## Background
A packaging plant labels flat corrugated blanks by hand. It needs an automatic cardboard labelling machine that takes blanks from a stack on one lift, labels them and stacks them on a second lift. The maker is a small firm that builds to order for single customers. Expect ten machines a year, with small changes from one to the next.

## Goals
- Handle blanks of 330 x 620 x 3 mm, about 0.1 kg each, in stacks up to 800 mm high.
- Each lift carries 80 kg. The infeed lift travels 1,010 mm, the outfeed lift 910 mm.
- Label 12 blanks a minute.
- Place an 80 x 76 mm label on the top face within 2 mm. Rolls have a 76 mm core and measure up to 280 mm across.
- One operator changes rolls and clears jams without tools.
- Cost no more than EUR 45,000 to build.

## Constraints
- Floor space 3.4 m wide by 1.8 m deep; height 2.1 m.
- Mass up to 1,000 kg. An overhead crane sets the machine down, and two sling legs at 45 degrees may have to take all of it.
- Supply: 400 V three-phase, 2.5 kW in all, and air at 6 bar.
- Indoor hall up to 35 °C, with board dust.
- Safety distances to ISO 13857 and ISO 13855.
- The maker has a general machine-building shop: milling, turning, welding, sheet-metal work, sawing, painting, printing of plastic parts and electrical assembly. Foundries, moulders, extruders, gear cutters, spring makers, grinders and the usual automation dealers supply the rest.

The designer's answer:

## What the stack and the crane ask for

An 800 mm stack is 267 blanks, about 25 kg, so the 80 kg rating governs the lifts. The blanks run 170 mm in front of the machine's middle and the pallet's runners are 842 mm apart. The front arm therefore takes (421 + 170) / 842 = 70%, or 560 N. Twelve blanks a minute leave 5 s each. On the crane, two eyes at 45° each see 1,000 / 2 / cos 45° = 707 kg.

## Five layout choices

| Choice | Taken | Alternative | Why it loses |
|---|---|---|---|
| Lift drive | One gearmotor, one through shaft, two chains | A gearmotor on each column | Four gearmotors and their inverters instead of two, plus feedback to keep the arms level; the cost aim decides |
| Taking a blank | Vacuum cups from above | A bar that pushes off the top blank | It must catch one 3 mm edge; a warped blank gives none or two |
| Applying the label | A pad carries it down | Wiping it from a peel edge onto the moving blank | The edge must run just above the belt, where warped board strikes it |
| Label reel | In the right bay | Above the head | A 300 mm reel above the head plate, whose top is at 1,642, reaches 1,942, over the 1,850 guards |
| Columns | Folded steel, 150 square | 45 x 90 profile | The 74 mm sprocket doesn't fit inside, so the chains need guards of their own |

## Lifts that stay level on one shaft

Each carriage runs on two size 20 blocks, 210 mm apart, inside a column. The front load hangs about 179 mm inward of the chain and 150 mm to its side. That puts 560 x 179 / 210 = 480 N across and 560 x 150 / 210 = 400 N sideways on a block, where that size is rated for 10 kN and more.

The 17-tooth sprockets have a pitch radius of 34.6 mm. The lift's rated 4,000 N needs 138 N m; the gearbox gives 145. Payload, arms and pallet come to about 1,100 N, so the inverter limits the force to 1,500 N. At 120:1 a four-pole motor gives 42 mm/s.

One keyway sets both sprockets. With 26 N m going to the rear one, 1,200 mm of 25 mm shaft twists by about 0.4 mm at the chain. A spring brake holds the load.

## One blank at a time

Two twin-rod cylinders hold four cups, 208 by 500 mm apart. Each cylinder lifts with 2 x π/4 x (20² - 12²) x 0.6 = 241 N; a blank weighs 1 N. Raised, the cups hold the blank 5 mm above the belt, so it drops without a second stroke. A 25 mm rodless cylinder gives 290 N to advance about 5 kg.

Down and up take 80 / 300 s each, across and back 500 / 500 s each: 2.5 s in all. A nozzle parts the top blanks; that two never come up is to be tested.

## A belt that can be changed

The 700 mm belt runs on 70 mm rollers. Jack bolts in the table rails tension the tail roller and let it come in 30 mm, so the endless belt slides on from the side with the table on a bench. The motor gives 13 N m, or 370 N at the belt, against a few tens of newtons of friction. A 1,000-pulse encoder on the drive roller resolves π x 70 / 1,000 = 0.22 mm, which serves the 2 mm label tolerance.

## Label head and web

The pad meets the blank after 251 mm, or after 151 mm with the head set down 100. Hence a two-stage cylinder of 260 mm. The Tr16 x 4 setting screw has a lead angle of 5.2°, under the 5.9° of greased bronze (friction 0.1), so it holds by itself against the pad's steady 290 N; whether repeated taps turn it is to be tested.

The reel brake holds with 2 N m (estimate, to be tested). On an empty core that is 2 / 0.038 = 53 N of web pull, or 0.84 N m at the 32 mm feed roller, and the dancer eases the brake before that. The stepper gives 3.5 N m running, but the nip, pressed with 50 N, can slip before 53 N; the eased pull must be measured.

## Frame and guards

A welded base carries the bolted columns. Sawn profile and bought cast gussets make the rest, so small changes need no tooling. Clear panes close the sides. One pane slides 530 mm by hand and stops the machine. Light curtains close the bay ends, where pallets go in.

## Pieces, materials and processes

| Pieces | Material | Process and what it asks |
|---|---|---|
| Base, columns, arms | S235 | Sawn tube; laser-cut and folded plate, welded, painted; critical threads cut after welding or folding |
| Beams, posts, table | 6063-T6 profile | Sawn; key holes where a screw head sits in a far slot |
| Head plates, blocks, bars | 6061-T6 | Laser-cut or sawn, then drilled |
| Belt rollers | S235 | Honed tube, turned ends, welded, plated |
| Web axles, setting rods | 303 | Ground bar, faced and tapped |
| Pad, guide rollers, reel hubs | Acetal | Milled or turned |
| Cabinet, belt cover | DC01 | Laser-cut, folded, powder-coated |
| Panes | Polycarbonate | Sawn; those screwed on are drilled 8 for M6, so they can grow |

Gearmotors, guides, chains, cylinders, valves, curtains and controls are bought.

## Cables and air

Cables leave through 13 glands in the cabinet floor and run along the base; those to the valve island and the label head's sensors rise in trunking. Junction boxes and the valve island gather the sensors. The pick unit's tubes share one conduit, whose loop rolls on a shelf at a bend radius of 56 mm.

## Assembly and service

1. Weld the base. Hold the sprockets in its windows while the shafts pass through.
2. Hang the chains round the sprockets and set on the columns, built up with rails and carriages; close each chain over its idler and fit the arms.
3. Fit the gearmotors, then the lower and middle beams.
4. Lower in the finished table, stand the sliding pane in its track, then add the upper frame.
5. Add bays, stacker, pick unit, label head and web station, then the wired cabinet.
6. Screw on the fixed panes last; they come off first for service.

The reel's front disc comes off with thumb screws, and the backing coil slides off once its clasp is pulled.

## Check against the brief

The model below still lacks the changes that these verdicts ask for. It can't be released before the arms are shorter, the top, the front gap and the openings under the curtains and round the base are closed, the stacker's guides and stop are mended, and the buyer has answered the question on travel.

| Target | Verdict |
|---|---|
| Stack 800 mm | Met: 946 infeed, 910 outfeed |
| 80 kg; travel 1,010 and 910 | 80 kg met: 1,100 of 1,500 N, and the payload, 148 mm out, puts at most 560 x 148 / (44 x 10² / 6) = 113 MPa of 235 on the hanger's narrowest section; 910 met; 1,010 missed: the arms' hangers break the stack's light barrier, which stops the infeed lift at about 960. The last blank needs 943. At 1,010 the pallet would stand 16 mm under the raised cups, which leaves the beam hardly any room to guard them, so a question to the buyer: will 960 do? That the beam stays clear up to 943, with 17 mm to spare, is to be tested |
| 12 a minute | To be tested; pick moves take 2.5 s of 5 |
| Label within 2 mm | To be tested |
| Label size, core and roll | Met: 90 mm pad, 76 core, 300 discs |
| Roll change and jams without tools | Met for the fastenings; reach to be tested, with the top closed |
| EUR 45,000 | Not costed: quotes and shop hours must be added up before release; served by one motor per lift, profile and no tooling |
| 3.4 x 1.8 x 2.1 m | Met: 3.0 x about 1.6 x 1.87 |
| 1,000 kg, two sling legs | Mass to be weighed: 865 kg estimated, and 4 m² of 6 mm panes over the top add about 29 before their supports. The eyes carry 750 kg each; the 5 mm column walls that hold them take 4.9 kN outward and 191 N m each, which must be worked out, then tested |
| 400 V, 2.5 kW; 6 bar | Met: motors 0.92 / 0.7, supplies 0.72 / 0.9 and brakes 0.05 make 2.2 kW at usual efficiencies |
| 35 °C, dust | To be tested; 175 W through 2.6 m² of sealed cabinet adds about 12 K, so its devices must be rated for 47 °C; ball bearings are sealed |
| ISO 13855 | Missed at the arm tips: 122 mm behind the curtains, where 200 is asked; the pallets have 215 and 280. All four arms and their strips must end 200 - 122 = 78 mm shorter, which still carries the runners over their full length. The 200 assumes a hand at 2,000 mm/s and a lift that stops within 0.1 s; that time is to be measured, as the infeed pallet allows only 215 / 2,000 = 0.1075 s. The cups, 288 mm behind, allow 0.144 s, but spring-return valves can move them while the air vents: if that takes longer, closed-centre valves must replace them |
| ISO 13857 | Missed for high risk: 1,850 mm guards are too low to stop reaching over. Fixed panes must close the top as well; how the head's setting knob and the lifting eyes are then reached has to be worked out. A 65 mm gap under the front lower beam also lets someone on the floor reach a lowered arm; a screwed-on strip must close it, notched for the motor cables. The openings under the curtains, 195 mm high, give the same reach from the bay ends; a low fixed plate must close each, below the pallet's way in. The 40 mm under the base and the 97 mm past its ends need skirts for the same reason, notched for the mains and brake leads |

Still open: the stacker's side guides don't square the pile and must reach in to the blanks' edges; its stop ends 12 mm above the empty pallet, where blanks can slip under, and needs a rubber lip that ends within 3 mm and gives way, as the lift can overrun by 8. Other trade-offs: the outfeed lift needs a second pallet. The two-stage cylinder is a special order. Long sheet edges are brushed by hand.

design.py (build123d, millimetres) builds the pieces and their assembly, and ends with product, the parts list, where each made piece names the folder of its shop programs. Its other words: bodies: what moves as one, the first standing still; joins: how the copies of a body hold; joints: a tree, each at 0 in the pose drawn; stops: copies that meet at the end of a range; couples: gears, screws, belts and cables; springs: their two ends; cables: drawn only; order: each copy with the way it comes from, and how far; show: about six seconds of the product at work; slings: cloth or cord fast to two bodies; bends: pressed aside as the other moves; carries: the load of its use; yearly: how many are made in a year; spec: the ratings, loads, sizes and flows of such a product; drives: what moves each axis; tools: tool points with their payload. Part 1 of 7:

FILE: design.py
"""Automatic labelling machine for flat cardboard blanks: infeed lift, pick unit, belt table, tamp label head, outfeed lift."""

import math
from collections import defaultdict
from functools import cache

from build123d import *


# ---------------------------------------------------------------- sizes: base and columns
TUBE, TUBE_WALL, TUBE_R = 150, 5, 10
BASE_LENGTH, BASE_Z = 2800, 40
BASE_TOP = BASE_Z + TUBE
COLUMN_X, OUTER_Y, TOP = 900, 675, 1850
INNER_Y = OUTER_Y - TUBE
PAD_T, PAD_LENGTH = 10, 260
FOOT_BOLTS = [(u, v) for u in (-105, 105) for v in (65, 120)]
COLUMN_Z = BASE_TOP + 2 * PAD_T
COLUMN_T, COLUMN_LIP, COVER_T, CAP_T, SEAM_V = 5, 28, 5, 8, 42  # the seam lies behind the guard's post
COLUMN_D, COLUMN_TOP = TUBE - COVER_T, TOP - CAP_T
COLUMN_MID = (COLUMN_Z + COLUMN_TOP) / 2
COVER_SCREWS = [(u, COLUMN_MID + h) for u in (-56, 56) for h in (-660, -220, 220, 660)]
SLOT_W, SLOT_Z = 26, (300, 1490)
LOW_STOP_Z, STOP_SIZE = 270, (80, 50, 15)
STOP_SCREWS = [(u, z) for u in (-28, 28) for z in (-14, 14)]
EYE_Z = 1815
WINDOW_D, WINDOW_U, WINDOW_V = 50, range(-36, 37, 18), 86  # overlapping holes under each column: the sprocket and its chain go in from above, in full view
LUG_X, LUG_Y, LUG_Z, LUG_T = 1360, 490, 85, 15

# ---------------------------------------------------------------- sizes: lifts (u across a column, v into it from its outer face)
SHAFT_D, SHAFT_Z = 25, 100
KEY_W, KEY_H, KEY_DEPTH = 8, 7, 4  # DIN 6885 key for a 25 shaft
BEARING_PAD, BEARING_PAD_T, BEARING_H = 100, 15, 36
BEARING_BOLTS = [(a, b) for a in (-35, 35) for b in (-35, 35)]  # UCF 205
CHAIN_PITCH, TEETH, CHAIN_W, CHAIN_H, CHAIN_ROLLER = 12.7, 17, 17, 11.8, 8.5  # ISO 606 08B-1
CHAIN_R, CHAIN_V = CHAIN_PITCH / 2 / math.sin(math.pi / TEETH), TUBE / 2
CHAIN_SPAN = 132.5 * CHAIN_PITCH
IDLER_Z, IDLER_TRAVEL = SHAFT_Z + CHAIN_SPAN, 14  # the idler takes up more than two links, so a worn chain can be shortened
SPROCKET_T, SPROCKET_SCREW_V, IDLER_RING = 7.2, 18, (-8, 7.5)
JACK_V, SLOT_WASHER_T = (CHAIN_V - 39, CHAIN_V + 39), 2  # two screws from the cap draw the idler's axle up
RAIL_SCREWS = [268, *range(332, 1613, 128), 1676]
RAIL_Z, RAIL_W, RAIL_H, GUIDE_H = (236, 1708), 20, 17.5, 30  # size 20 profile rail, tapped from below to order
GUIDE_SCREWS = [(u, z) for u in (-16, 16) for z in (-18, 18)]
ARM_LOW, TRAVEL = 260, {"infeed": 1010, "outfeed": 910}  # top of an arm at its lowest, and its travel
OUTFEED_POSE = 67 * CHAIN_PITCH
CARRIAGE_V, CARRIAGE_T, CARRIAGE_W, CARRIAGE_Z = COLUMN_T + GUIDE_H, 12, 88, (-20, 270)  # heights from the arm's top
GUIDE_Z = (20, 230)
NECK_T, NECK_Z, NECK_SCREWS, NECK_BOLTS = 20, (60, 210), (85, 135, 185), (80, 125, 170)
ANCHOR_Z, ANCHOR_U, ANCHOR_SCREWS = SHAFT_Z + 22.75 * CHAIN_PITCH - ARM_LOW, 19, (-20, 20)
HANGER_V, HANGER_T, HANGER_TOP, EAR_U, EAR_Z = 156, 10, 215, 42, (150, 180)  # the ears trip the switches
OFFSET, OFFSET_BAR, OFFSET_U, OFFSET_Z, OFFSET_SCREWS = 50, (80, 40), 115, -27, (-26, 26)
ARM_V, ARM_T, ARM_H, ARM_LIP, ARM_U = HANGER_V + HANGER_T + OFFSET, 6, 65, 46, (-60, 470)
STRIP_T, STRIP_H, STRIP_Z, STRIP_SCREWS = 15, 40, -25, range(33, 426, 98)
SWITCH_U, SWITCH_SCREWS, SWITCH_LEAD, OVERRUN = 52, (-12, 12), 4, 8  # end switches trip 4 early, the overtravel switch 4 late, the stop is met at 8
STOP_Z = {lift: (LOW_STOP_Z, ARM_LOW + travel + OVERRUN + HANGER_TOP + STOP_SIZE[1] / 2) for lift, travel in TRAVEL.items()}
SWITCHES = {lift: [(-1, ARM_LOW + EAR_Z[0] + SWITCH_LEAD), *[(side, ARM_LOW + travel + EAR_Z[1] + side * SWITCH_LEAD) for side in (-1, 1)]] for lift, travel in TRAVEL.items()}  # side 1 is the bay's
GEARBOX_Y, GEARBOX_HALF, GEARBOX_HUB, WORM_X, MOTOR_X = -790, 52, 56, 63, 18
GEARBOX_BOLTS = [(47.5 * math.cos(a), 47.5 * math.sin(a)) for a in (math.radians(22.5 + 45 * k) for k in range(8))]
TORQUE_ARM, TORQUE_T, TORQUE_BUSH = 150, 6, (26, 16, 12)  # the rubber bush: outside, its steel core, length
END_WASHER_T, LOCK_WASHER_T, END_GAP = 6, 2.5, 2  # the shaft ends short, so that the washer clamps the hollow shaft
SHAFT_ENDS = (-OUTER_Y - BEARING_PAD_T - BEARING_H - 2, -GEARBOX_Y + GEARBOX_HUB - END_GAP)  # one shaft drives both chains; from the machine's middle toward the front
SPROCKET_KEY, GEARBOX_KEY = (OUTER_Y - CHAIN_V - 13, 32), (-GEARBOX_Y, 2 * GEARBOX_HUB - 1)  # middle and length; the long key is shut in by the spacer and the end washer
WORM_RATIO, FIRST_RATIO = 40, 3

# ---------------------------------------------------------------- sizes: profile frame and guards
P, SLOT, LIP, CORE, CORE_THREAD, KEYHOLE = 45, 10, 4.5, 6.8, 24, 7  # 45 series profile, slot 10
BEAM_Y, SPAN = OUTER_Y - P / 2, 2 * COLUMN_X - TUBE
CROSS = 2 * (OUTER_Y - P)
LOWER_Z, MIDDLE_Z, UPPER_Z = 277.5, 1087.5, 1600
GUSSET, GUSSET_W, GUSSET_T, GUSSET_HOLES = 90, 43, 6, (30, 70)
BRACKET, BRACKET_HOLE = 43, 22.5
GUSSETS = [(LOWER_Z + P / 2, 1), (MIDDLE_Z - P / 2, -1), (UPPER_Z - P, -1), (UPPER_Z + P, 1)]  # corner height, and the way that the gusset points
GUSSET_SCREWS = [z + way * h for z, way in GUSSETS for h in GUSSET_HOLES]
TALL_POST_X, PICK_BEAM_X, BEARER_X = -542.5, -646, 640
BAY_X = (COLUMN_X + TUBE / 2, 1500)
POST_X, POST_Z = (BAY_X[0] + P / 2, BAY_X[1] - P / 2), (COLUMN_Z + 2 * P, TOP - P)
POST_SCREWS = (450, 1000, 1720)
STUB_Z, BAY_BEAM_Z = 1310.5, 1611
PANE_T, PANE_LAP = 6, 11
TRUNK_X, TRUNK, TRUNK_Z = 700, 55, (262, 1590)
GUARD_RAIL = BAY_X[1] - BAY_X[0]
# The curtains resolve 14 mm and stop a lift in 0.1 s, so they want 200 mm (ISO 13855): the infeed pallet lies 215 behind their beams, the outfeed pallet 280, the cross tube 517.
CURTAIN, CURTAIN_Z, CURTAIN_SCREWS = (15, 32), (190, 1800), (-600, 0, 600)  # flush with the posts' outer faces; the lowest beam is 195 above the floor
BARRIER_Z, BARRIER_SCREWS = {"infeed": 1280, "outfeed": 1255}, (-18, 18)
TRAY_X, TRAY_H, TRAY_SCREWS = (1020, 1310), 20, (1060, 1270)

# ---------------------------------------------------------------- sizes: clear guards between the columns (ISO 13857)
GLAZING_X, END_PANE_X, FRONT_PANE_X, PANE_SEAM = SPAN / 2 - 10, 610, 30, 4  # edges at the columns, beside the cabinet's hinges, and at the opening
END_PANE_MID = (END_PANE_X + GLAZING_X) / 2
FIXED_PANES = {  # the edges in x and z, then the screws' columns and rows
    "End pane": ((END_PANE_X, GLAZING_X), (LOWER_Z - P / 2, UPPER_Z - PANE_SEAM / 2), [END_PANE_MID], [LOWER_Z, MIDDLE_Z, UPPER_Z - P / 2]),
    "Front pane": ((PANE_SEAM - END_PANE_X, FRONT_PANE_X), (MIDDLE_Z - P / 2, UPPER_Z - PANE_SEAM / 2), [PANE_SEAM - END_PANE_X + P, FRONT_PANE_X - P], [MIDDLE_Z, UPPER_Z - P / 2]),
    "Top pane": ((-GLAZING_X, GLAZING_X), (UPPER_Z + PANE_SEAM / 2, TOP), [k * END_PANE_MID / 3 for k in (-3, -1, 1, 3)], [UPPER_Z + P / 2]),
    "Rear pane": ((PANE_SEAM / 2, GLAZING_X), (BASE_TOP, TOP), [PANE_SEAM / 2 + P, GLAZING_X - P], [LOWER_Z, MIDDLE_Z, UPPER_Z + P / 2]),
}
PANE_HOLE, WASHER_T = 8, 1.6  # M6 screws on ISO 7093 washers; the holes leave the panes room to grow
AIR_HOLE, AIR_HOLE_AT = 20, (-722, 1651)  # the nozzle's tube passes the top pane
SLIDER_W, SLIDER_PLAY, FINGER_HOLE, FINGER_IN = 620, (1, 1.5), 25, 35  # the sliding pane, its play across the groove and above it, and its pull
SLIDER_Z = (MIDDLE_Z + P / 2 - PANE_LAP, UPPER_Z - P + PANE_LAP - SLIDER_PLAY[1])
TRACK_X, SLOT_DEPTH, TRACK_BARB = (TALL_POST_X + P / 2, BEARER_X - P / 2), 13, 0.5  # it shuts against the bearer, and opens until it bottoms in the tall post's slot
SLIDER_TRAVEL = TRACK_X[1] - TRACK_X[0] + SLOT_DEPTH - SLIDER_W
GUARD_SWITCH, GUARD_SWITCH_FACE, GUARD_SWITCH_GAP = (26, 36, 30), 19, 0.5  # it stands on the bearer, with its face this far ahead of its screws
GUARD_TAG, GUARD_TAG_SCREWS = (44, 26, 18), (-34, -16)  # the switch's coded actuator; its screws count from the pane's closing edge
GUARD_SWITCH_AT = (BEARER_X, (PANE_T + GUARD_TAG[2]) / 2 - BEAM_Y, MIDDLE_Z + 1.5 * P)
GUARD_TAG_Z = GUARD_SWITCH_AT[2] + GUARD_SWITCH[2] / 2

# ---------------------------------------------------------------- sizes: stacker in the outfeed bay
STACKER_X, STACKER_POST_Y, STACKER_Y = 1412.5, (-505, 285), (-545, 320)
FLAT_BAR, FLAT_BAR_Y, FLAT_BAR_X = (40, 20), (-525, 300), (977, 1450)
FLAT_BAR_TOP = STUB_Z - P / 2
SIDE_GUIDE_X, END_STOP_X, STACK_EYE_X, PAIR = (1092, 1205), 1255, (1100, 1340), (-12, 12)
STOP_RAIL, STOP_RAIL_X, STOP_RAIL_HOLES, STOP_RAIL_SCREWS = (50, 10), (1165, 1435), range(1185, 1386, 25), (-15, 15)
STOP_PLATE_X, STOP_PLATE, STOP_PLATE_T, FENCE_TIE = 1160, (75, 200, 80), 3, 17  # set to the blanks' length, 320 to 500

# ---------------------------------------------------------------- sizes: belt table
TABLE_Z, TABLE_Y, TABLE_X = 1264.5, (-537.5, 217.5), (-705, 735)  # rails and deck end short at the tail, whose roller comes in 30 for the belt to slide on
TABLE_MID, TABLE_GAP = sum(TABLE_Y) / 2, TABLE_Y[1] - TABLE_Y[0] - P
MEMBER_X, DECK_SCREWS = (-400, 0, 400), (-250, 250)
DECK_T, BELT_T, BELT_W = 5, 2, 700
ROLLER_X, ROLLER_D, ROLLER_TUBE, ROLLER_FACE = 780, 70, 620, 32
BELT_RIB = (7.5, 4)  # guide ribs along the inside of both edges
ROLLER_Z = TABLE_Z + P / 2 + DECK_T - ROLLER_D / 2
BELT_TOP = ROLLER_Z + ROLLER_D / 2 + BELT_T
ROLLER_BEARING = (15, 35, 11)  # a sealed 6202
BLOCK, BLOCK_SCREWS, BEARING_SEAT = (64, 60, 25), (-24, 24), (ROLLER_BEARING[1], ROLLER_BEARING[2] + 0.5)  # H7, and 0.5 deeper than the bearing, so the rollers float
TABLE_RAIL_END = ROLLER_X - BLOCK[0] / 2  # the rails run on past the deck, and the belt draws the drive roller's blocks against their ends
ROLLER_SHOULDER = TABLE_GAP / 2 + P - BLOCK[2] - ROLLER_TUBE / 2
ROLLER_NECK, ROLLER_STEP = 30, (20, 3)  # the neck steps down just before the bearing, and so meets only its inner ring
JOURNAL_END = ROLLER_SHOULDER + ROLLER_BEARING[2] + 1
END_PLATE_X, END_PLATE_T, END_PLATE_SCREWS = (664, 814), 6, (685, 718)
TAIL_SLACK, JACK_THREAD = sum(TABLE_X), 55
SPINDLE_D, SPINDLE_REACH, JOURNAL_R = 14, 45, (ROLLER_BEARING[0] + 0.01) / 2  # the journal is 15 k5 for a 6202
SPINDLE_KEY, SPINDLE_KEY_SIZE = (30.5, 25), (5, 5, 3)  # DIN 6885 for a 14 shaft: its middle from the end plate, and its length
ROLLER_FLUSH = ROLLER_SHOULDER + BLOCK[2] + END_PLATE_T
ROLLER_END = ROLLER_FLUSH + SPINDLE_REACH
BELT_DRIVE_Z, BELT_WORM, BELT_BOX_Y, BELT_RATIO = ROLLER_Z - 115, 30, 55, 15
BELT_BOX_SHIFT = 6  # the gearbox slides in slots to tension the toothed belt
BELT_BOX_SCREWS = [(a, b) for a in (-24, 24) for b in (-24, 24)]
PULLEY_D, PULLEY_SEAT, PULLEY_SCREW, DRIVE_BELT_W = 43.4, 5, 35, 25  # HTD 5M, 28 teeth
BELT_COVER_X, BELT_COVER_Z, BELT_COVER_H, BELT_COVER_SCREWS = (732, 823), (1075, 1296), 50, [(746, 1277), (746, 1188)]
BLANK, BLANK_X, SHEET_Y = (330, 620, 3), (-685, -245, 125, 495), -170
STACK_X, STACK_H, STACK_EYE_Y, BOARD = -1085, 45, -40, (385, 1000, 15)
RUNNER, RUNNER_Y, RUNNER_SCREWS, RUNNER_LEAD = (310, 30, 60), 421, (-110, 0, 110), (40, 10)  # 2 of play a side between the strips, and 10 more at the runners' noses
PALLET_X = {"infeed": -STACK_X, "outfeed": ROLLER_X + ROLLER_D / 2 + BELT_T + 10 + BOARD[0] / 2}  # the outfeed pallet lies 10 off the belt's end
PALLET_STOP, PALLET_STOP_V = (20, 29), OUTER_Y - RUNNER_Y - 1
PALLET_STOP_U = {lift: x - (RUNNER[0] + PALLET_STOP[0]) / 2 - COLUMN_X for lift, x in PALLET_X.items()}
STACK_PIN = (12, 30)  # the pile is laid against three pins
STACK_PINS = [*[((BLANK[0] + STACK_PIN[0]) / 2, SHEET_Y + y) for y in (-200, 200)], (0, SHEET_Y - (BLANK[1] + STACK_PIN[0]) / 2)]
LEVEL_EYE_X, EMPTY_WINDOW = -POST_X[0] - P / 2 - 22, 40
NOZZLE_AT, NOZZLE_ARM, NOZZLE_SCREWS, NOZZLE_ARM_SCREWS = (-850, -330, 1221), (50, 6), (-15, 15), (-13, 13)

# ---------------------------------------------------------------- sizes: pick unit
ADVANCE, PICK_STROKE, PICK_X, PICK_Y = (-430, 70), 80, -627, (-250, 250)  # the stroke of 500, from where the bar stands
RODLESS_Z, RODLESS_LUGS, CARRIAGE_SCREWS, PICK_BAR = (1510, UPPER_Z - P), (-32, 32), (-22, 22), 580
PICK_BAR_Z = RODLESS_Z[0] - 15 - P / 2
PICK_BLOCK, PICK_CYLINDER_Z = (50, 60, 60), (1345, 1455)
PICK_BORE, PICK_ROD, PICK_RODS = 20, (12, 112), (-18, 18)  # at 6 bar the two pistons lift with 241 N
PICK_PISTON, PICK_ENDS = 12, (10, 6)  # the piston's length, and the walls below and above its bore
PICK_BLOCK_SCREWS, PICK_TOP_SCREWS, CUP_BAR_SCREWS = (-18, 18), (-12, 12), (-8, 8)
CUP_X, CUP_BAR, CUP_BAR_Z, CUP_H = (-180, 28), (30, 14), 1321, 19  # four cups stand round the blank's middle, each lip 45 or more inside its edges
PICK_PORTS = [(20, 12, z) for z in (PICK_CYLINDER_Z[1] - 24, PICK_CYLINDER_Z[0] + 12)]
MANIFOLD, MANIFOLD_SCREWS, MANIFOLD_Y = (110, 40, 30), (-40, -10), 110
VALVE_Y, VALVE_X, VALVE_Z, VALVE_T, VALVE_PLATE_SCREWS = 250, (-905, -620), 1345, 5, (280, 325)
SHELF_X, SHELF_Y, SHELF_T, SHELF_SCREWS, SHELF_BLOCK = (-1130, -700), 125, 3, [(-885, 1365), (-790, 1365)], (-750, 187)  # the conduit's loop rolls on it
ISLAND_AT, EJECTOR_AT, REGULATOR_AT = (-837, 1425), [(-720, 1500), (-720, 1460)], (-680, 1410)
VALVES, ISLAND_SCREW = range(-42, 43, 14), 56

# ---------------------------------------------------------------- sizes: head setting and label head
HEAD_BEAM_X, SETTING_X, SETTING, LEAD = -182.5, -85, 100, 4  # Tr16 x 4
SETTING_RODS = [(x, y) for x in (-20, 20) for y in (-110, 110)]
SETTING_LENGTH, TOP_PLATE = 250, (65, 28)
GUIDE_BAR_X, GUIDE_BAR_Z, GUIDE_BAR_SCREWS = (-65, 35), (1582, 1617), (-70, 0, 70)
BUSH_SEAT, NUT_SEAT, ROD_SEAT, JOURNAL_SEAT, PIVOT_SEAT = 14, 25, 12, 10, 8  # reamed
ROD_D, PRESS = ROD_SEAT - 0.03, 0.05  # ground f7; bushes and nut are this much larger than their seats
TOP_PLATE_Z = GUIDE_BAR_Z[1] + SETTING
FLANGE_SCREWS = [(y, UPPER_Z + z) for y in (-155, 155) for z in (-P / 2, P / 2)]
HEAD_FOOT_T, HEAD_Y, HEAD_T, WEB_Y, WEB_W, WEB_T = 12, 90, 10, 30, 80, 0.2
HEAD_FOOT_Z, HEAD_FOOT_SCREWS = GUIDE_BAR_Z[0] - HEAD_FOOT_T, (-25, 25)
TAMP_X, TAMP_RODS, TAMP_SCREWS, TAMP_H = -103, (-24, 24), (-14, 14), 200
TAMP_STAGE, TAMP_STROKE = 100, 160  # two telescoping stages: the pad meets a 3 blank after 251 with the head up, and after 151 with it down
LABEL_PITCH, LABEL_PAD, LABEL_PAD_Z, PAD_POCKET, PAD_PORT = 80, 90, (1548, 1560, 1568), (68, 64, 5), -28.5
PAD_SCREWS = [(a, b) for a in (-38, 38) for b in (-38, 38)]
PAD_HOLES = [(a, b) for a in (-24, -8, 8, 24) for b in (-24, -8, 8, 24)]
PEEL_EDGE, PEEL_SLOPE, PEEL_T, PEEL_SCREWS, FORK_SCREWS = (-55, 1545), 19.5, 3, [(36, 14), (59, 14)], [(138, -5), (138, 8)]
PEEL_NOSE, PEEL_BEVEL = 1, 6  # the underside is ground at 6 degrees to a thin nose, and the nose is rounded
BLOW_PIPE, EDGE_EYE_Y = (-52, 1534), -120
ROLL_D, ROLL_AXLE, PEEL_FRONT = 20, 10, WEB_Y - WEB_W / 2 - 4  # guide rollers
FLANGE_D, GUIDE_T, GUIDE_Y = 38, 2, (WEB_Y - WEB_W / 2 - 0.5, WEB_Y + WEB_W / 2 + 0.5)  # on every roller the web runs between a disc and a collar
ROLL_PLAY = 0.25
ENTRY_ROLL, RETURN_ROLL = (183, 1621), (150, 1580)

# ---------------------------------------------------------------- sizes: web station behind the right column
REEL, REWINDER, FEED_ROLL, EXIT_ROLL = (1060, 1630), (860, 1430), (790, 1524), (860, 1625)
FEED_D, FEED_NECK, FEED_BORE, CORE_D, HUB_D, LABEL_ROLL_D, REEL_D, REWIND_D = 32, 28, 27, 76, 50, 280, 300, 190
NIP_ANGLE, NIP_SQUEEZE, NIP_OPEN = 85, 0.3, 12  # a spring presses the nip with 50 N, which flattens its rubber; the lever opens it by 11
YOKE, YOKE_T, YOKE_TAB, YOKE_BAR, YOKE_POST, NIP_SPRING = 55, 15, 100, (9, 33), 21, 62  # lengths from the yoke's pivot, and the spring's as fitted
DANCER_PIVOT, DANCER, DANCER_TAIL, DANCER_SWING, DANCER_SPRING = (1150, 1420), 130, 30, 26, 80  # it swings evenly about level and stores 97 of web, more than a label
BAND, BAND_POST, BAND_ARM, BAND_SCREW = (8, 1), (1100, 1560), 35, 8  # the reel's brake band runs from a post over the hub to the dancer, which slackens it as the web pulls
DANCER_RESERVE = 8  # at rest the dancer hangs in the band, this many degrees short of its lower post, so that its spring sets the brake
HUB_NOSE, CORE_RING = 3, (100, 78, 4)  # the front disc seats on the hub's nose, and its foam ring presses the roll's core against the back disc
REEL_AXLE, HUB_Y, DISC_SCREW_R, THUMB_SCREW_R = 20, (WEB_Y - WEB_W / 2 - 1, WEB_Y + WEB_W / 2 + 1, HEAD_Y - 0.5), 31, 29
CLASP_D, CLASP_OUT, CLASP_GRIP = 3, 28, 0.1  # the backing is wound over a clasp; with that pulled out, the coil slides off
STEPPER_SCREWS = [(a, b) for a in (-34.8, 34.8) for b in (-34.8, 34.8)]  # NEMA 34
STEPPER_PILOT, SHIM_T = (73, 1.6), 2  # NEMA 34; the pilot lies in a shim
WEB_BREAK = 750  # left of this the web follows the head's setting
STATION_SCREWS, STATION_POST_Z = (1490, 1740), 1460

# ---------------------------------------------------------------- sizes: cabinet
CABINET_X, CABINET_Y, CABINET_Z, CABINET_T, CABINET_LIP = 597.5, (-670, -390), (LOWER_Z + P / 2, 1050), 1.5, 25
CABINET_SCREWS = (-560, -190, 190, 560)
DOOR_Y, DOOR_H, DOOR_GAP, DOOR_Z = -692, 20, 2, (303, 1047)
HINGE_Z, HINGE_SCREWS, HINGE_LEAF, HINGE_Y, DOOR_SWING = (368, 982), (-12, 12), 14, -652, 141  # a door opens until it meets the lift motor's terminal box
DEVICE_X, DEVICE_Z, DEVICE_HOLE = [-484 + 87 * k for k in range(5)], (935, 825), 22.5  # IEC 60947-5-1 panel holes
LOCK_X, LOCK_Z, ISOLATOR_AT, SCREEN_AT, RATING_AT = -65, (350, 1000), (-69, 440), (310, 888), (-56, 678)
SCREEN_SCREWS = [(a, b) for a in (-60, 60) for b in (-45, 45)]
GLAND_X, GLAND_Y = range(-330, 331, 55), -505
LOOM_OFF, LOOM_Z, CLIP_X, CLIP_Y = 26, (450, 590, 740, 885), 490, -550  # the cables to the doors
LOOM_DROP = 110  # each hangs in a loop, in spiral wrap: 320 between its clips, where the open door needs 275
PLATE_T, PILLAR = 3, 20
PLATE_Y, PLATE_SCREWS = CABINET_Y[1] - CABINET_T - PILLAR - PLATE_T, [(x, z) for x in (-540, 540) for z in (355, 995)]
DIN_Z, DIN_HALF, DUCT_Z, ROW_SCREWS = (915, 420), 500, (800, 520), (-490, 0, 490)
DRIVE_Z, INVERTER_X, STEPPER_DRIVE_X, FILTER_X, DRIVE_SCREWS = 660, (-300, -200, -100), 40, -440, (-85, 85)
PLATE_NUTS = [*[(x, z) for x in ROW_SCREWS for z in (*DIN_Z, *DUCT_Z)], *[(x, DRIVE_Z + h) for x in (*INVERTER_X, STEPPER_DRIVE_X, FILTER_X) for h in DRIVE_SCREWS]]
STUD_H, STUD_Z, DOOR_STUD_X, WALL_STUD_Y, MAIN_STUD, BOND_STUD, BASE_STUD = 14, 1000, 535, -590, (-10, -580), (-430, 340), (540, -560)  # earth studs
SEAL_W, SEAL_H = 20, 28  # foam, squeezed 27% on the cabinet's lips and 34% on the door strip
BOARD_X, BOARD_SIZE, BOARD_SCREWS = 260, (130, 80), [(a, b) for a in (-60, 0, 60) for b in (-35, 35)]

# ---------------------------------------------------------------- features
X, Y, Z = Vector(1, 0, 0), Vector(0, 1, 0), Vector(0, 0, 1)
ADD, CUT = Mode.ADD, Mode.SUBTRACT
FROM_BASE = (Align.CENTER, Align.CENTER, Align.MIN)
PITCH = {3: 0.5, 4: 0.7, 5: 0.8, 6: 1, 8: 1.25, 10: 1.5, 12: 1.75, 20: 2.5}
TAP_DRILL = {3: 2.5, 4: 3.3, 5: 4.2, 6: 5, 8: 6.8, 10: 8.5, 12: 10.2}
CLEAR = {3: 3.4, 4: 4.5, 5: 5.5, 6: 6.6, 8: 9, 10: 11, 12: 13.5}
G1_8 = (9.7, 0.907)  # ISO 228 pipe thread: diameter and pitch
POINT = math.tan(math.radians(31))  # a 118 degree drill point, per mm of radius
EDGE_BREAK = 0.3  # on the cut edges that a hand meets


def both(half):
    return -half, half


def on_circle(r, degrees):
    return r * math.cos(math.radians(degrees)), r * math.sin(math.radians(degrees))


def block(x, y, z, mode=ADD):
    """A box between two values on each axis."""
    with Locations((min(x), min(y), min(z))):
        Box(max(x) - min(x), max(y) - min(y), max(z) - min(z), align=Align.MIN, mode=mode)


def rods(d, points, way, length, mode=ADD):
    """A cylinder from each point along a way."""
    with Locations(*[Plane(Vector(p), z_dir=way) for p in points]):
        Cylinder(d / 2, length, align=FROM_BASE, mode=mode)


def holes(d, points, way, depth):
    rods(d, points, way, depth, CUT)


def blind(d, points, way, depth):
    """Drilled holes that end in the drill's point."""
    holes(d, points, way, depth)
    with Locations(*[Plane(Vector(p) + way * depth, z_dir=way) for p in points]):
        Cone(d / 2, 0, POINT * d / 2, align=FROM_BASE, mode=CUT)


def tapped(d, points, way, depth):
    """Blind threads, drilled three pitches deeper."""
    blind(TAP_DRILL[d], points, way, depth + math.ceil(3 * PITCH[d]))
    holes(d, points, way, depth)


def countersunk(d, points, way, depth):
    """Clearance holes for ISO 10642 heads."""
    holes(CLEAR[d], points, way, depth)
    with Locations(*[Plane(Vector(p), z_dir=way) for p in points]):
        Cone(1.12 * d, d / 2, 0.62 * d, align=FROM_BASE, mode=CUT)


def outline(points, plane=Plane.XY, r=0):
    """A polygon with its corners rounded."""
    with BuildSketch(plane) as sketch:
        Polygon(*points, align=None)
        if r:
            fillet(sketch.vertices(), r)
    return sketch.sketch


def panel(x, y, r=0, plane=Plane.XY):
    """A rectangle between two values on each axis of a plane."""
    (x0, x1), (y0, y1) = sorted(x), sorted(y)
    return outline([(x0, y0), (x1, y0), (x1, y1), (x0, y1)], plane, r)


def slots(centres, travel, width, plane=Plane.XY, angle=0):
    with BuildSketch(plane) as sketch:
        with Locations(*centres):
            SlotCenterToCenter(travel, width, rotation=angle)
    return sketch.sketch


def hexagon(flats, plane=Plane.XY):
    with BuildSketch(plane) as sketch:
        RegularPolygon(flats / 2, 6, major_radius=False)
    return sketch.sketch


def round_hull(circles, plane=Plane.XY):
    """Two circles (x, y, r) and the tangents between them."""
    (a, ra), (b, rb) = [(Vector(x, y), r) for x, y, r in circles]
    heading, spread = math.degrees(math.atan2((b - a).Y, (b - a).X)), math.degrees(math.acos((ra - rb) / (b - a).length))
    left, right, along = [Vector(*on_circle(1, heading + turn)) for turn in (spread, -spread, 0)]
    with BuildSketch(plane) as sketch:
        with BuildLine():
            ThreePointArc(a + left * ra, a - along * ra, a + right * ra)
            Line(a + right * ra, b + right * rb)
            ThreePointArc(b + right * rb, b + along * rb, b + left * rb)
            Line(b + left * rb, a + left * ra)
        make_face()
    return sketch.sketch


def folded(points, t, plane=Plane.XY, r=None):
    """The section of sheet folded along these outer corners, turning left at each; the inner radius is one thickness unless given."""
    r, corners = r or t, [Vector(p) for p in points]
    normals = [Z.cross(b - a).normalized() for a, b in zip(corners, corners[1:])]
    inner = [p + (m + n) * (t / (1 + m.dot(n))) for p, m, n in zip(corners, normals[:1] + normals, normals + normals[-1:])]
    with BuildSketch(plane) as sketch:
        with BuildLine():
            FilletPolyline(*corners, radius=r + t)
            FilletPolyline(*inner, radius=r)
            Line(corners[0], inner[0])
            Line(corners[-1], inner[-1])
        make_face()
    return sketch.sketch


def tray(x, y, high, t):
    """A sheet on z = 0 with all four edges folded up."""
    (x0, x1), (y0, y1), bend = sorted(x), sorted(y), 2 * t
    extrude(folded([(x0, high), (x0, 0), (x1, 0), (x1, high)], t, upright(y0 + bend)), y1 - y0 - 2 * bend, dir=Y)
    extrude(folded([(y0, high), (y0, 0), (y1, 0), (y1, high)], t, Plane.YZ.offset(x0 + bend)), x1 - x0 - 2 * bend, dir=X)
    for wall in ((y0, y0 + t), (y1 - t, y1)):
        block((x0 + t + 0.3, x1 - t - 0.3), wall, (bend + 1, high))


def sleeve(d, bore, length):
    rods(d, [(0, 0, 0)], Z, length)
    holes(bore, [(0, 0, 0)], Z, length)


def half_section(*points):
    """The (radius, z) outline of a round piece."""
    return outline(points, Plane.XZ)


def chamfered_bar(d, length, c=0.5):
    return half_section((0, 0), (d / 2 - c, 0), (d / 2, c), (d / 2, length - c), (d / 2 - c, length), (0, length))


def upright(y):
    """The XZ plane at y, for sketches in x and z."""
    return Plane.XZ.offset(-y)


# ---------------------------------------------------------------- standard fasteners
def shank(d, length):
    return [(0, -length), (d / 2 - 0.6 * PITCH[d], -length), (d / 2, 0.6 * PITCH[d] - length)]


HEX_KEY = {3: 2.5, 4: 3, 5: 4, 6: 5, 8: 6, 10: 8}
SMALL_KEY = {3: 2, 4: 2.5, 5: 3, 6: 4, 8: 5, 10: 6}
SPANNER = {4: 7, 6: 10, 8: 13, 10: 16, 12: 18, 20: 30}


def make_cap_screw(d, length):
    head = {3: 5.5, 4: 7, 5: 8.5, 6: 10, 8: 13, 10: 16}[d] / 2
    with BuildPart() as piece:
        revolve(half_section(*shank(d, length), (d / 2, 0), (head, 0), (head, 0.9 * d), (head - 0.1 * d, d), (0, d)), Axis.Z)
        extrude(hexagon(HEX_KEY[d], Plane.XY.offset(d)), -0.55 * d, mode=CUT)
    return piece.part


def make_button_screw(d, length):
    head, high = {3: 5.7, 4: 7.6, 5: 9.5, 6: 10.5, 8: 14, 10: 17.5}[d] / 2, 0.55 * d
    with BuildPart() as piece:
        with BuildSketch(Plane.XZ):
            with BuildLine():
                Polyline((0.36 * d, high), (0, high), *shank(d, length), (d / 2, 0), (head, 0), (head, 0.15 * high))
                RadiusArc((head, 0.15 * high), (0.36 * d, high), -1.1 * d)
            make_face()
        revolve(axis=Axis.Z)
        extrude(hexagon(SMALL_KEY[d], Plane.XY.offset(high)), -0.6 * high, mode=CUT)
    return piece.part


def make_flat_screw(d, length):
    with BuildPart() as piece:
        revolve(half_section(*shank(d, length), (d / 2, -0.62 * d), (1.12 * d, 0), (0, 0)), Axis.Z)
        extrude(hexagon(SMALL_KEY[d]), -0.4 * d, mode=CUT)
    return piece.part


def make_set_screw(d, length):
    with BuildPart() as piece:
        revolve(half_section(*shank(d, length), (d / 2, 0), (0, 0)), Axis.Z)
        extrude(hexagon(d / 2), -0.45 * d, mode=CUT)
    return piece.part


def make_bolt(d, length):
    with BuildPart() as piece:
        revolve(half_section(*shank(d, length), (d / 2, 0), (0, 0)), Axis.Z)
        extrude(hexagon(SPANNER[d]), {6: 4, 8: 5.3, 10: 6.4}[d])
    return piece.part


def make_nut(d):
    high = {4: 3.2, 6: 5.2, 8: 6.8, 12: 10.8, 20: 18}[d]
    with BuildPart() as piece:
        extrude(hexagon(SPANNER[d]), high)
        holes(d, [(0, 0, 0)], Z, high)
    return piece.part


def make_slot_nut(d):
    """Hammer nut for slot 10: it drops in and turns a quarter. z = 0 is the profile's face, x runs along the slot."""
    with BuildPart() as piece:
        rods(19, [(0, 0, -LIP)], -Z, 5.5)
        block(both(4.8), both(10), (-11, 0), Mode.INTERSECT)
        rods(9.5, [(0, 0, -LIP)], Z, 3)
        holes(d, [(0, 0, 0)], -Z, 11)
    return piece.part


# ---------------------------------------------------------------- base
def square_tube(plane):
    with BuildSketch(plane) as sketch:
        RectangleRounded(TUBE, TUBE, TUBE_R)
        RectangleRounded(TUBE - 2 * TUBE_WALL, TUBE - 2 * TUBE_WALL, TUBE_R - TUBE_WALL, mode=CUT)
    return sketch.sketch


def make_base_beam():
    """Along x; its outer face looks to -y. The lift shafts cross it and the chains leave through its top."""
    with BuildPart() as piece:
        extrude(square_tube(Plane.YZ), BASE_LENGTH / 2, both=True)
        for x in both(COLUMN_X):
            holes(40, [(x, -TUBE / 2, SHAFT_Z - BASE_Z - TUBE / 2)], Y, TUBE)
            holes(WINDOW_D, [(x + u, WINDOW_V - TUBE / 2, TUBE / 2) for u in WINDOW_U], -Z, TUBE_WALL)
            holes(12, [(x + u, v - TUBE / 2, TUBE / 2) for u, v in FOOT_BOLTS], -Z, TUBE_WALL)  # room for the bolts' tips
    return piece.part


def make_cross_tube():
    with BuildPart() as piece:
        extrude(square_tube(Plane.XZ), INNER_Y, both=True)
    return piece.part


def make_tube_plug():
    inside = TUBE / 2 - TUBE_WALL
    with BuildPart() as piece:
        extrude(panel(both(TUBE / 2), both(TUBE / 2), TUBE_R), 3)
        extrude(panel(both(inside), both(inside), TUBE_R - TUBE_WALL), -25)
        extrude(panel(both(inside - 3), both(inside - 3), 3), -25, mode=CUT)
    return piece.part


def column_plate(hole_d):
    """The plates under a column: bolt holes, and a window for the chain."""
    with BuildPart() as piece:
        extrude(panel(both(PAD_LENGTH / 2), (0, TUBE), 5), PAD_T)
        extrude(panel(both(50), (CHAIN_V - 15, CHAIN_V + 35), 6), PAD_T, mode=CUT)
        holes(hole_d, [(u, v, 0) for u, v in FOOT_BOLTS], Z, PAD_T)
    return piece.part


def make_column_pad():
    return column_plate(10)


def make_column_foot():
    return column_plate(CLEAR[10])


def make_bearing_pad():
    with BuildPart() as piece:
        extrude(panel(both(BEARING_PAD / 2), both(BEARING_PAD / 2), 5), BEARING_PAD_T)
        holes(40, [(0, 0, 0)], Z, BEARING_PAD_T)
        holes(10, [(a, b, 0) for a, b in BEARING_BOLTS], Z, BEARING_PAD_T)
    return piece.part


TORQUE_BOSS = -GEARBOX_Y - GEARBOX_HALF - (TORQUE_T + TORQUE_BUSH[2]) / 2 - OUTER_Y


def make_torque_boss():
    with BuildPart() as piece:
        revolve(chamfered_bar(30, TORQUE_BOSS, 1), Axis.Z)
        tapped(10, [(0, 0, TORQUE_BOSS)], -Z, 22)
    return piece.part


def make_foot_lug():
    with BuildPart() as piece:
        extrude(panel(both(32), (LUG_Y - INNER_Y, 30)), LUG_T)
        fillet(piece.edges().filter_by(Axis.Z).group_by(Axis.Y)[-1], 15)
        holes(21, [(0, 0, 0)], Z, LUG_T)
    return piece.part


def make_levelling_foot():
    with BuildPart() as piece:
        revolve(half_section((0, 0), (50, 0), (50, 6), (44, 12), (18, 22), (14, 32), (10, 32), (10, 198), (8, 200), (0, 200)), Axis.Z)
    return piece.part


# ---------------------------------------------------------------- columns
def make_column_a():
    """With its welded side, a lipped channel. The guard is on its +u side, the beams and the eye on its -u side."""
    half = TUBE / 2
    with BuildPart() as piece:
        corners = [(COLUMN_LIP - half, COLUMN_D), (-half, COLUMN_D), (-half, 0), (half, 0), (half, SEAM_V)]
        extrude(folded(corners, COLUMN_T, Plane.XY.offset(COLUMN_Z)), COLUMN_TOP - COLUMN_Z, dir=Z)
        holes(CLEAR[6], [(0, 0, z) for z in RAIL_SCREWS], Y, COLUMN_T)
        extrude(slots([(0, IDLER_Z)], IDLER_TRAVEL, CLEAR[8], upright(0), 90), COLUMN_T, dir=Y, mode=CUT)
        holes(CLEAR[12], [(-half, half, EYE_Z)], X, COLUMN_T)
        holes(CLEAR[8], [(-half, P / 2, z) for z in GUSSET_SCREWS], X, COLUMN_T)
        holes(CLEAR[8], [(half, P / 2, z) for z in POST_SCREWS], -X, COLUMN_T)
        holes(5, [(u, COLUMN_D, z) for u, z in COVER_SCREWS], -Y, COLUMN_T)
    return piece.part


def make_column_b():
    with BuildPart() as piece:
        add(make_column_a())
        mirror(about=Plane.YZ, mode=Mode.REPLACE)
    return piece.part


def make_column_side():
    half = TUBE / 2
    with BuildPart() as piece:
        extrude(folded([(half, SEAM_V), (half, COLUMN_D), (half - COLUMN_LIP, COLUMN_D)], COLUMN_T), COLUMN_TOP - COLUMN_MID, both=True)
        holes(5, [(u, COLUMN_D, z - COLUMN_MID) for u, z in COVER_SCREWS], -Y, COLUMN_T)
    return piece.part


def make_column_cap():
    with BuildPart() as piece:
        extrude(panel(both(TUBE / 2), (0, COLUMN_D), 2 * COLUMN_T), CAP_T)
        countersunk(8, [(0, v, CAP_T) for v in JACK_V], -Z, CAP_T)
    return piece.part


def make_eye_boss():
    """Welded behind the wall, it takes the lifting eye's thread"""
    with BuildPart() as piece:
        sleeve(50, 12, 15)
    return piece.part


def make_weld_nut():
    """DIN 928 M8"""
    with BuildPart() as piece:
        block(both(7), both(7), (0, 6.5))
        holes(8, [(0, 0, 0)], Z, 6.5)
    return piece.part


def column_cover(lift, out):
    """Only the rear column carries switches; there the bay lies on the side out."""
    with BuildPart() as piece:
        extrude(panel(both(TUBE / 2 - 2), (COLUMN_Z + 8, TOP), 3, upright(COLUMN_D)), COVER_T, dir=Y)
        extrude(panel(both(SLOT_W / 2), SLOT_Z, 4, upright(COLUMN_D)), COVER_T, dir=Y, mode=CUT)
        holes(CLEAR[5], [(u, COLUMN_D, z) for u, z in COVER_SCREWS], Y, COVER_T)
        extrude(slots([(0, IDLER_Z)], IDLER_TRAVEL, CLEAR[8], upright(COLUMN_D), 90), COVER_T, dir=Y, mode=CUT)
        holes(5, [(u, COLUMN_D, z + h) for z in STOP_Z[lift] for u, h in STOP_SCREWS], Y, COVER_T)
        holes(4, [(side * out * SWITCH_U, COLUMN_D, z + h) for side, z in SWITCHES[lift] for h in SWITCH_SCREWS], Y, COVER_T)
    return piece.part


def make_column_cover_a():
    return column_cover("infeed", 1)


def make_column_cover_b():
    return column_cover("outfeed", -1)


def slot_seal(pose):
    """Two lips close the cover's slot, and the carriage's neck parts them wherever it stands"""
    (low, high), gap = [ARM_LOW + pose + z for z in NECK_Z], NECK_T / 2 + 0.2
    slit = [(0.5, SLOT_Z[0]), (0.5, low - 10), (gap, low - 0.2), (gap, high + 0.2), (0.5, high + 10), (0.5, SLOT_Z[1])]
    with BuildPart() as piece:
        block(both(SLOT_W / 2 + 10), (COLUMN_D - 1.5, COLUMN_D), (SLOT_Z[0] - 8, SLOT_Z[1] + 8))
        extrude(outline([*slit, *[(-u, z) for u, z in slit[::-1]]], upright(COLUMN_D)), 1.5, dir=-Y, mode=CUT)
    return piece.part


def make_slot_seal_a():
    return slot_seal(0)


def make_slot_seal_b():
    return slot_seal(OUTFEED_POSE)


def make_stop_block():
    width, high, thick = STOP_SIZE
    with BuildPart() as piece:
        block(both(width / 2), both(high / 2), (0, thick))
        holes(CLEAR[5], [(u, h, 0) for u, h in STOP_SCREWS], Z, thick)
    return piece.part


def make_lifting_eye():
    """Grade 10, M12. Its ring swivels into the pull, and it carries 750 kg in any direction: a sling at 45 degrees on two eyes asks 610."""
    with BuildPart() as piece:
        revolve(half_section(*shank(12, 20), (6, 0), (16, 0), (16, 5), (11, 9), (11, 17), (0, 17)), Axis.Z)
        with Locations(Plane.XZ.shift_origin((0, 0, 39))):
            Torus(23.5, 5.5)
    return piece.part


def make_end_switch():
    """Flat inductive switch that looks along -x at the hanger's ear, across a gap of 4."""
    with BuildPart() as piece:
        extrude(panel((-6, 14), both(18), 2), 14)
        holes(CLEAR[4], [(0, h, 0) for h in SWITCH_SCREWS], Z, 14)
    return piece.part


# ---------------------------------------------------------------- lift drive
def keyway(middle, length, mode=ADD, d=SHAFT_D, size=(KEY_W, KEY_H, KEY_DEPTH)):
    """A parallel key, or its seat, on the +y side of a shaft along z."""
    width, high, depth = size
    extrude(slots([(0, middle)], length - width, width, upright(d / 2 - depth), 90), high, dir=Y, mode=mode)


def make_lift_shaft():
    """Keyed shafting: the one keyway sets both sprockets alike, so the arms stand level."""
    rear, front = SHAFT_ENDS
    with BuildPart() as piece:
        revolve(Pos(0, 0, rear) * chamfered_bar(SHAFT_D, front - rear, 1), Axis.Z)
        block(both(KEY_W / 2), (SHAFT_D / 2 - KEY_DEPTH, SHAFT_D), SHAFT_ENDS, CUT)
        tapped(8, [(0, 0, front)], -Z, 18)
    return piece.part


def make_sprocket_spacer():
    """From the bearing's ring to the sprocket, which it sets under the idler"""
    with BuildPart() as piece:
        sleeve(32, 26, BEARING_PAD_T + 2 + CHAIN_V - SPROCKET_T / 2)
    return piece.part


def make_sprocket_key():
    with BuildPart() as piece:
        keyway(0, SPROCKET_KEY[1])
    return piece.part


def make_gearbox_key():
    with BuildPart() as piece:
        keyway(*GEARBOX_KEY)
    return piece.part

def make_gearbox_spacer():
    length = -GEARBOX_Y - GEARBOX_HUB - OUTER_Y - BEARING_PAD_T - BEARING_H
    with BuildPart() as piece:
        rods(32, [(0, 0, 0)], Z, length)
        holes(26, [(0, 0, 0)], Z, length)
    return piece.part


def keyed_bore(y):
    holes(SHAFT_D, [(0, y[0], 0)], Y, y[1] - y[0])
    block(both(KEY_W / 2), y, (0, SHAFT_D / 2 - KEY_DEPTH + KEY_H + 0.3), CUT)


def sprocket_teeth():
    """Seventeen teeth, with a roller's seat at the bottom."""
    with BuildSketch(upright(-SPROCKET_T / 2)) as sketch:
        Circle(CHAIN_R + 2.5)
        with PolarLocations(CHAIN_R, TEETH, start_angle=-90):
            add(round_hull([(0, 0, CHAIN_ROLLER / 2 + 0.05), (3.5, 0, 5.6)]), mode=CUT)
    return sketch.sketch


def make_drive_sprocket():
    with BuildPart() as piece:
        extrude(sprocket_teeth(), SPROCKET_T, dir=Y)
        rods(52, [(0, 0, 0)], Y, 26)
        keyed_bore((-4, 26))
        holes(8, [(0, SPROCKET_SCREW_V, 0)], Z, 26)
    return piece.part


def make_idler_sprocket():
    with BuildPart() as piece:
        extrude(sprocket_teeth(), SPROCKET_T, dir=Y)
        rods(47, [(0, -7, 0)], Y, 14)
        holes(29, [(0, -7, 0)], Y, 14)
    return piece.part


def make_idler_ring():
    with BuildPart() as piece:
        rods(28.9, [(0, IDLER_RING[0], 0)], Y, IDLER_RING[1] - IDLER_RING[0])
        holes(20, [(0, IDLER_RING[0], 0)], Y, IDLER_RING[1] - IDLER_RING[0])
    return piece.part


SLEEVE_LENGTH, AXLE_LENGTH = CHAIN_V + IDLER_RING[0] - COLUMN_T, COLUMN_D - COLUMN_T


def make_idler_axle():
    """It hangs on the two jack screws, and a screw at each end clamps it in the slots of column and cover."""
    with BuildPart() as piece:
        revolve(chamfered_bar(20, AXLE_LENGTH), Axis.Z)
        tapped(8, [(0, 0, 0)], Z, 16)
        tapped(8, [(0, 0, AXLE_LENGTH)], -Z, 16)
        holes(8, [(10, 0, v - COLUMN_T) for v in JACK_V], -X, 20)
    return piece.part


def make_idler_sleeve():
    with BuildPart() as piece:
        sleeve(25, 21, SLEEVE_LENGTH)
        holes(10, [(13, 0, SLEEVE_LENGTH / 2)], -X, 26)
    return piece.part


def make_slot_washer():
    with BuildPart() as piece:
        sleeve(24, 8.4, SLOT_WASHER_T)
    return piece.part


def make_lift_chain():
    """The side plates as two bands with the rollers between them; on the +x run the rollers are left out where the anchor travels"""
    low = [on_circle(CHAIN_R, k * 360 / TEETH - 90) for k in range(-4, 5)]
    runs = [(u, (k + 0.75) * CHAIN_PITCH) for u in both(CHAIN_R) for k in range(132) if u < 0 or not 18 < k < 106]
    with BuildPart() as piece:
        for y in (-CHAIN_W / 2, CHAIN_W / 2 - 4):
            for grow, mode in ((CHAIN_H, ADD), (-CHAIN_H, CUT)):
                extrude(slots([(0, CHAIN_SPAN / 2)], CHAIN_SPAN, 2 * CHAIN_R + grow, upright(y), 90), 4, dir=Y, mode=mode)
        with BuildSketch(upright(4 - CHAIN_W / 2)):
            with Locations(*low, *[(u, CHAIN_SPAN - h) for u, h in low], *runs):
                Circle(CHAIN_ROLLER / 2)
        extrude(amount=CHAIN_W - 8, dir=Y)
    return piece.part


def make_chain_anchor():
    """The attachment links by which the chain carries the carriage."""
    with BuildPart() as piece:
        block((NECK_T / 2 + 1, CHAIN_R), both(4), both(28))
        rods(CHAIN_ROLLER, [(CHAIN_R, -4.5, k * CHAIN_PITCH) for k in range(-2, 3)], Y, 9)
        holes(CLEAR[6], [(ANCHOR_U, -4, h) for h in ANCHOR_SCREWS], Y, 8)
    return piece.part


def make_bearing_housing():
    """UCF 205 with its outer ring."""
    with BuildPart() as piece:
        extrude(panel(both(47.5), both(47.5), 12), 13)
        revolve(half_section((0, 13), (36, 13), (32, 27), (0, 27)), Axis.Z)
        holes(34, [(0, 0, 0)], Z, 27)
        holes(12, [(a, b, 0) for a, b in BEARING_BOLTS], Z, 13)
    return piece.part


def make_bearing_ring():
    with BuildPart() as piece:
        rods(33.9, [(0, 0, 2)], Z, BEARING_H - 2)
        holes(SHAFT_D, [(0, 0, 0)], Z, BEARING_H)
        holes(6, [(0, 0, 31.5)], X, 20)
    return piece.part


def make_worm_case():
    """Size 63 worm gearbox about its output axis, with the helical first stage on top."""
    with BuildPart() as piece:
        extrude(panel((-72, 102), both(72), 4, upright(-GEARBOX_HALF)), 2 * GEARBOX_HALF, dir=Y)
        for side in (-1, 1):
            extrude(panel((-66, 96), both(66), 4, upright(side * GEARBOX_HALF)), 14, dir=-side * Y, mode=CUT)
            for x in (58, 66, 74):
                block((x, x + 3), (side * 38, side * 45), both(66))
            for y in range(5, 44, 10):
                block((-66, 20), (side * y - 3, side * y + 3), (68, 72), CUT)
                block((-72, -68), (side * y - 3, side * y + 3), both(64), CUT)
        rods(112, [(0, -GEARBOX_HALF, 0)], Y, 2 * GEARBOX_HALF)
        rods(72, [(0, -55, 0)], Y, 110)
        cover = [on_circle(64, a) for a in range(20, 360, 45)]  # the wheel's cover, with its ears and screw heads
        rods(122, [(0, 38, 0)], Y, 9)
        rods(15, [(x, 38, z) for x, z in cover], Y, 9)
        rods(9, [(x, 47, z) for x, z in cover], Y, 4.5)
        holes(4, [(x, 51.5, z) for x, z in cover], -Y, 3)
        rods(88, [(WORM_X, 0, 70)], Z, 15)
        with Locations((WORM_X, 0, 85)):
            Cone(68, 75, 8, align=FROM_BASE)
        rods(150, [(WORM_X, 0, 93)], Z, 12)
        extrude(round_hull([(WORM_X, 0, 54), (MOTOR_X, 0, 50)], Plane.XY.offset(105)), 25)
        rods(160, [(MOTOR_X, 0, 130)], Z, 8)
        rods(11, [(WORM_X + u, v, 105) for u, v in (on_circle(65, a) for a in (-100, -45, 45, 100))], Z, 6)
        holes(106, [(0, -20, 0)], Y, 40)  # room for wheel, worm and gears
        holes(40.1, [(0, -55, 0)], Y, 110)
        holes(30, [(WORM_X, 0, -45)], Z, 90)
        holes(20.1, [(WORM_X, 0, -62)], Z, 175)
        extrude(round_hull([(WORM_X, 0, 37), (MOTOR_X, 0, 15)], Plane.XY.offset(106)), 21, mode=CUT)
        holes(24, [(MOTOR_X, 0, 120)], Z, 18)
        for side in (-1, 1):
            holes(65, [(0, side * 55, 0)], -side * Y, 7)
            holes(8, [(x, side * GEARBOX_HALF, z) for x, z in GEARBOX_BOLTS], -side * Y, 16)
    return piece.part


def make_output_seal():
    """Its lip is drawn as free: it presses on the hollow shaft."""
    with BuildPart() as piece:
        revolve(half_section((22, 0), (32.5, 0), (32.5, 6), (23, 6), (20.5, 4), (18.7, 2)), Axis.Z)
    return piece.part


def make_worm_wheel():
    with BuildPart() as piece:
        rods(40, [(0, -GEARBOX_HUB, 0)], Y, 2 * GEARBOX_HUB)
        rods(100, [(0, -14, 0)], Y, 28)
        keyed_bore(both(GEARBOX_HUB))
    return piece.part


def make_worm():
    """The worm with the first stage's wheel, both at their pitch diameters"""
    with BuildPart() as piece:
        rods(20, [(0, 0, -60)], Z, 170)
        rods(25.8, [(0, 0, -30)], Z, 60)
        rods(67.3, [(0, 0, 108)], Z, 17)
    return piece.part


def fins(core, tip, count, z):
    with BuildSketch(Plane.XY.offset(z)) as sketch:
        Circle(core / 2)
        with PolarLocations((core + tip) / 4 - 1, count):
            Rectangle((tip - core) / 2 + 2, 3)
    return sketch.sketch


def make_lift_stator():
    """Frame 71 brake motor about its own axis; heights from the gearbox's output axis."""
    with BuildPart() as piece:
        revolve(half_section((0, 138), (80, 138), (80, 146), (64, 149), (62, 175), (0, 175)), Axis.Z)
        extrude(fins(118, 141, 28, 175), 118)
        rods(142, [(0, 0, 293)], Z, 10)
        for angle in (45, 135, 225, 315):
            rods(14, [(*on_circle(65, angle), 146)], Z, 30)
        for angle in (0, 90, 180, 270):  # the flange's bolts
            extrude(hexagon(12, Plane((*on_circle(71.5, angle + 22.5), 146))), 7)
        block(both(24), (50, 71.5), (186, 256))  # the rating plate on its pad
        block((-100, -50), both(42), (180, 262))
        extrude(panel(both(52), (168, 300), 6, Plane.YZ.offset(-100)), 30, dir=-X)
        extrude(panel(both(55), (165, 303), 8, Plane.YZ.offset(-130)), 6, dir=-X)
        rods(8, [(-136, y, z) for y in both(45) for z in (175, 293)], -X, 2)
        for side in (-1, 1):
            holes(20, [(-85, side * 42, 238), (-115, side * 52, 232), (-115, side * 52, 200)], -side * Y, 2)  # knock-outs
        holes(71, [(0, 0, 170)], Z, 115)
        holes(15.1, [(0, 0, 138)], Z, 165)
    return piece.part


def make_box_plug():
    with BuildPart() as piece:
        extrude(hexagon(26), 8)
    return piece.part


def make_lift_rotor():
    """Pinion, shaft, cage and fan"""
    with BuildPart() as piece:
        rods(22.5, [(0, 0, 108)], Z, 17)
        rods(15, [(0, 0, 125)], Z, 275)
        rods(70, [(0, 0, 180)], Z, 95)
        rods(120, [(0, 0, 372)], Z, 3)
        extrude(fins(30, 120, 9, 375), 25)
    return piece.part


def make_lift_brake():
    """Spring-applied brake with its release rod."""
    with BuildPart() as piece:
        revolve(half_section((8, 303), (55, 303), (55, 312), (44, 312), (44, 320), (55, 320), (55, 368), (8, 368)), Axis.Z)
        rods(7, [(-50, 0, 363)], -X, 65)
    return piece.part


def make_lift_cowl():
    with BuildPart() as piece:
        rods(146, [(0, 0, 290)], Z, 135)
        fillet(piece.edges().sort_by(Axis.Z)[-1], 20)
        offset(amount=-2, openings=piece.faces().sort_by(Axis.Z)[0])
        with BuildSketch(Plane.XY.offset(420)):
            with Locations(*[(x, y) for x in range(-44, 45, 11) for y in range(-44, 45, 11) if 12 < math.hypot(x, y) < 47]):
                Rectangle(7.5, 7.5)
        extrude(amount=6, mode=CUT)
        extrude(slots([(0, 363)], 24, 8, Plane.YZ.offset(-60), 90), 20, dir=-X, mode=CUT)  # the release rod's slot
        for angle in (0, 90, 180, 270):  # the heads of its screws
            way = Vector(*on_circle(1, angle))
            rods(8, [way * 72 + Z * 298], way, 4)
    return piece.part
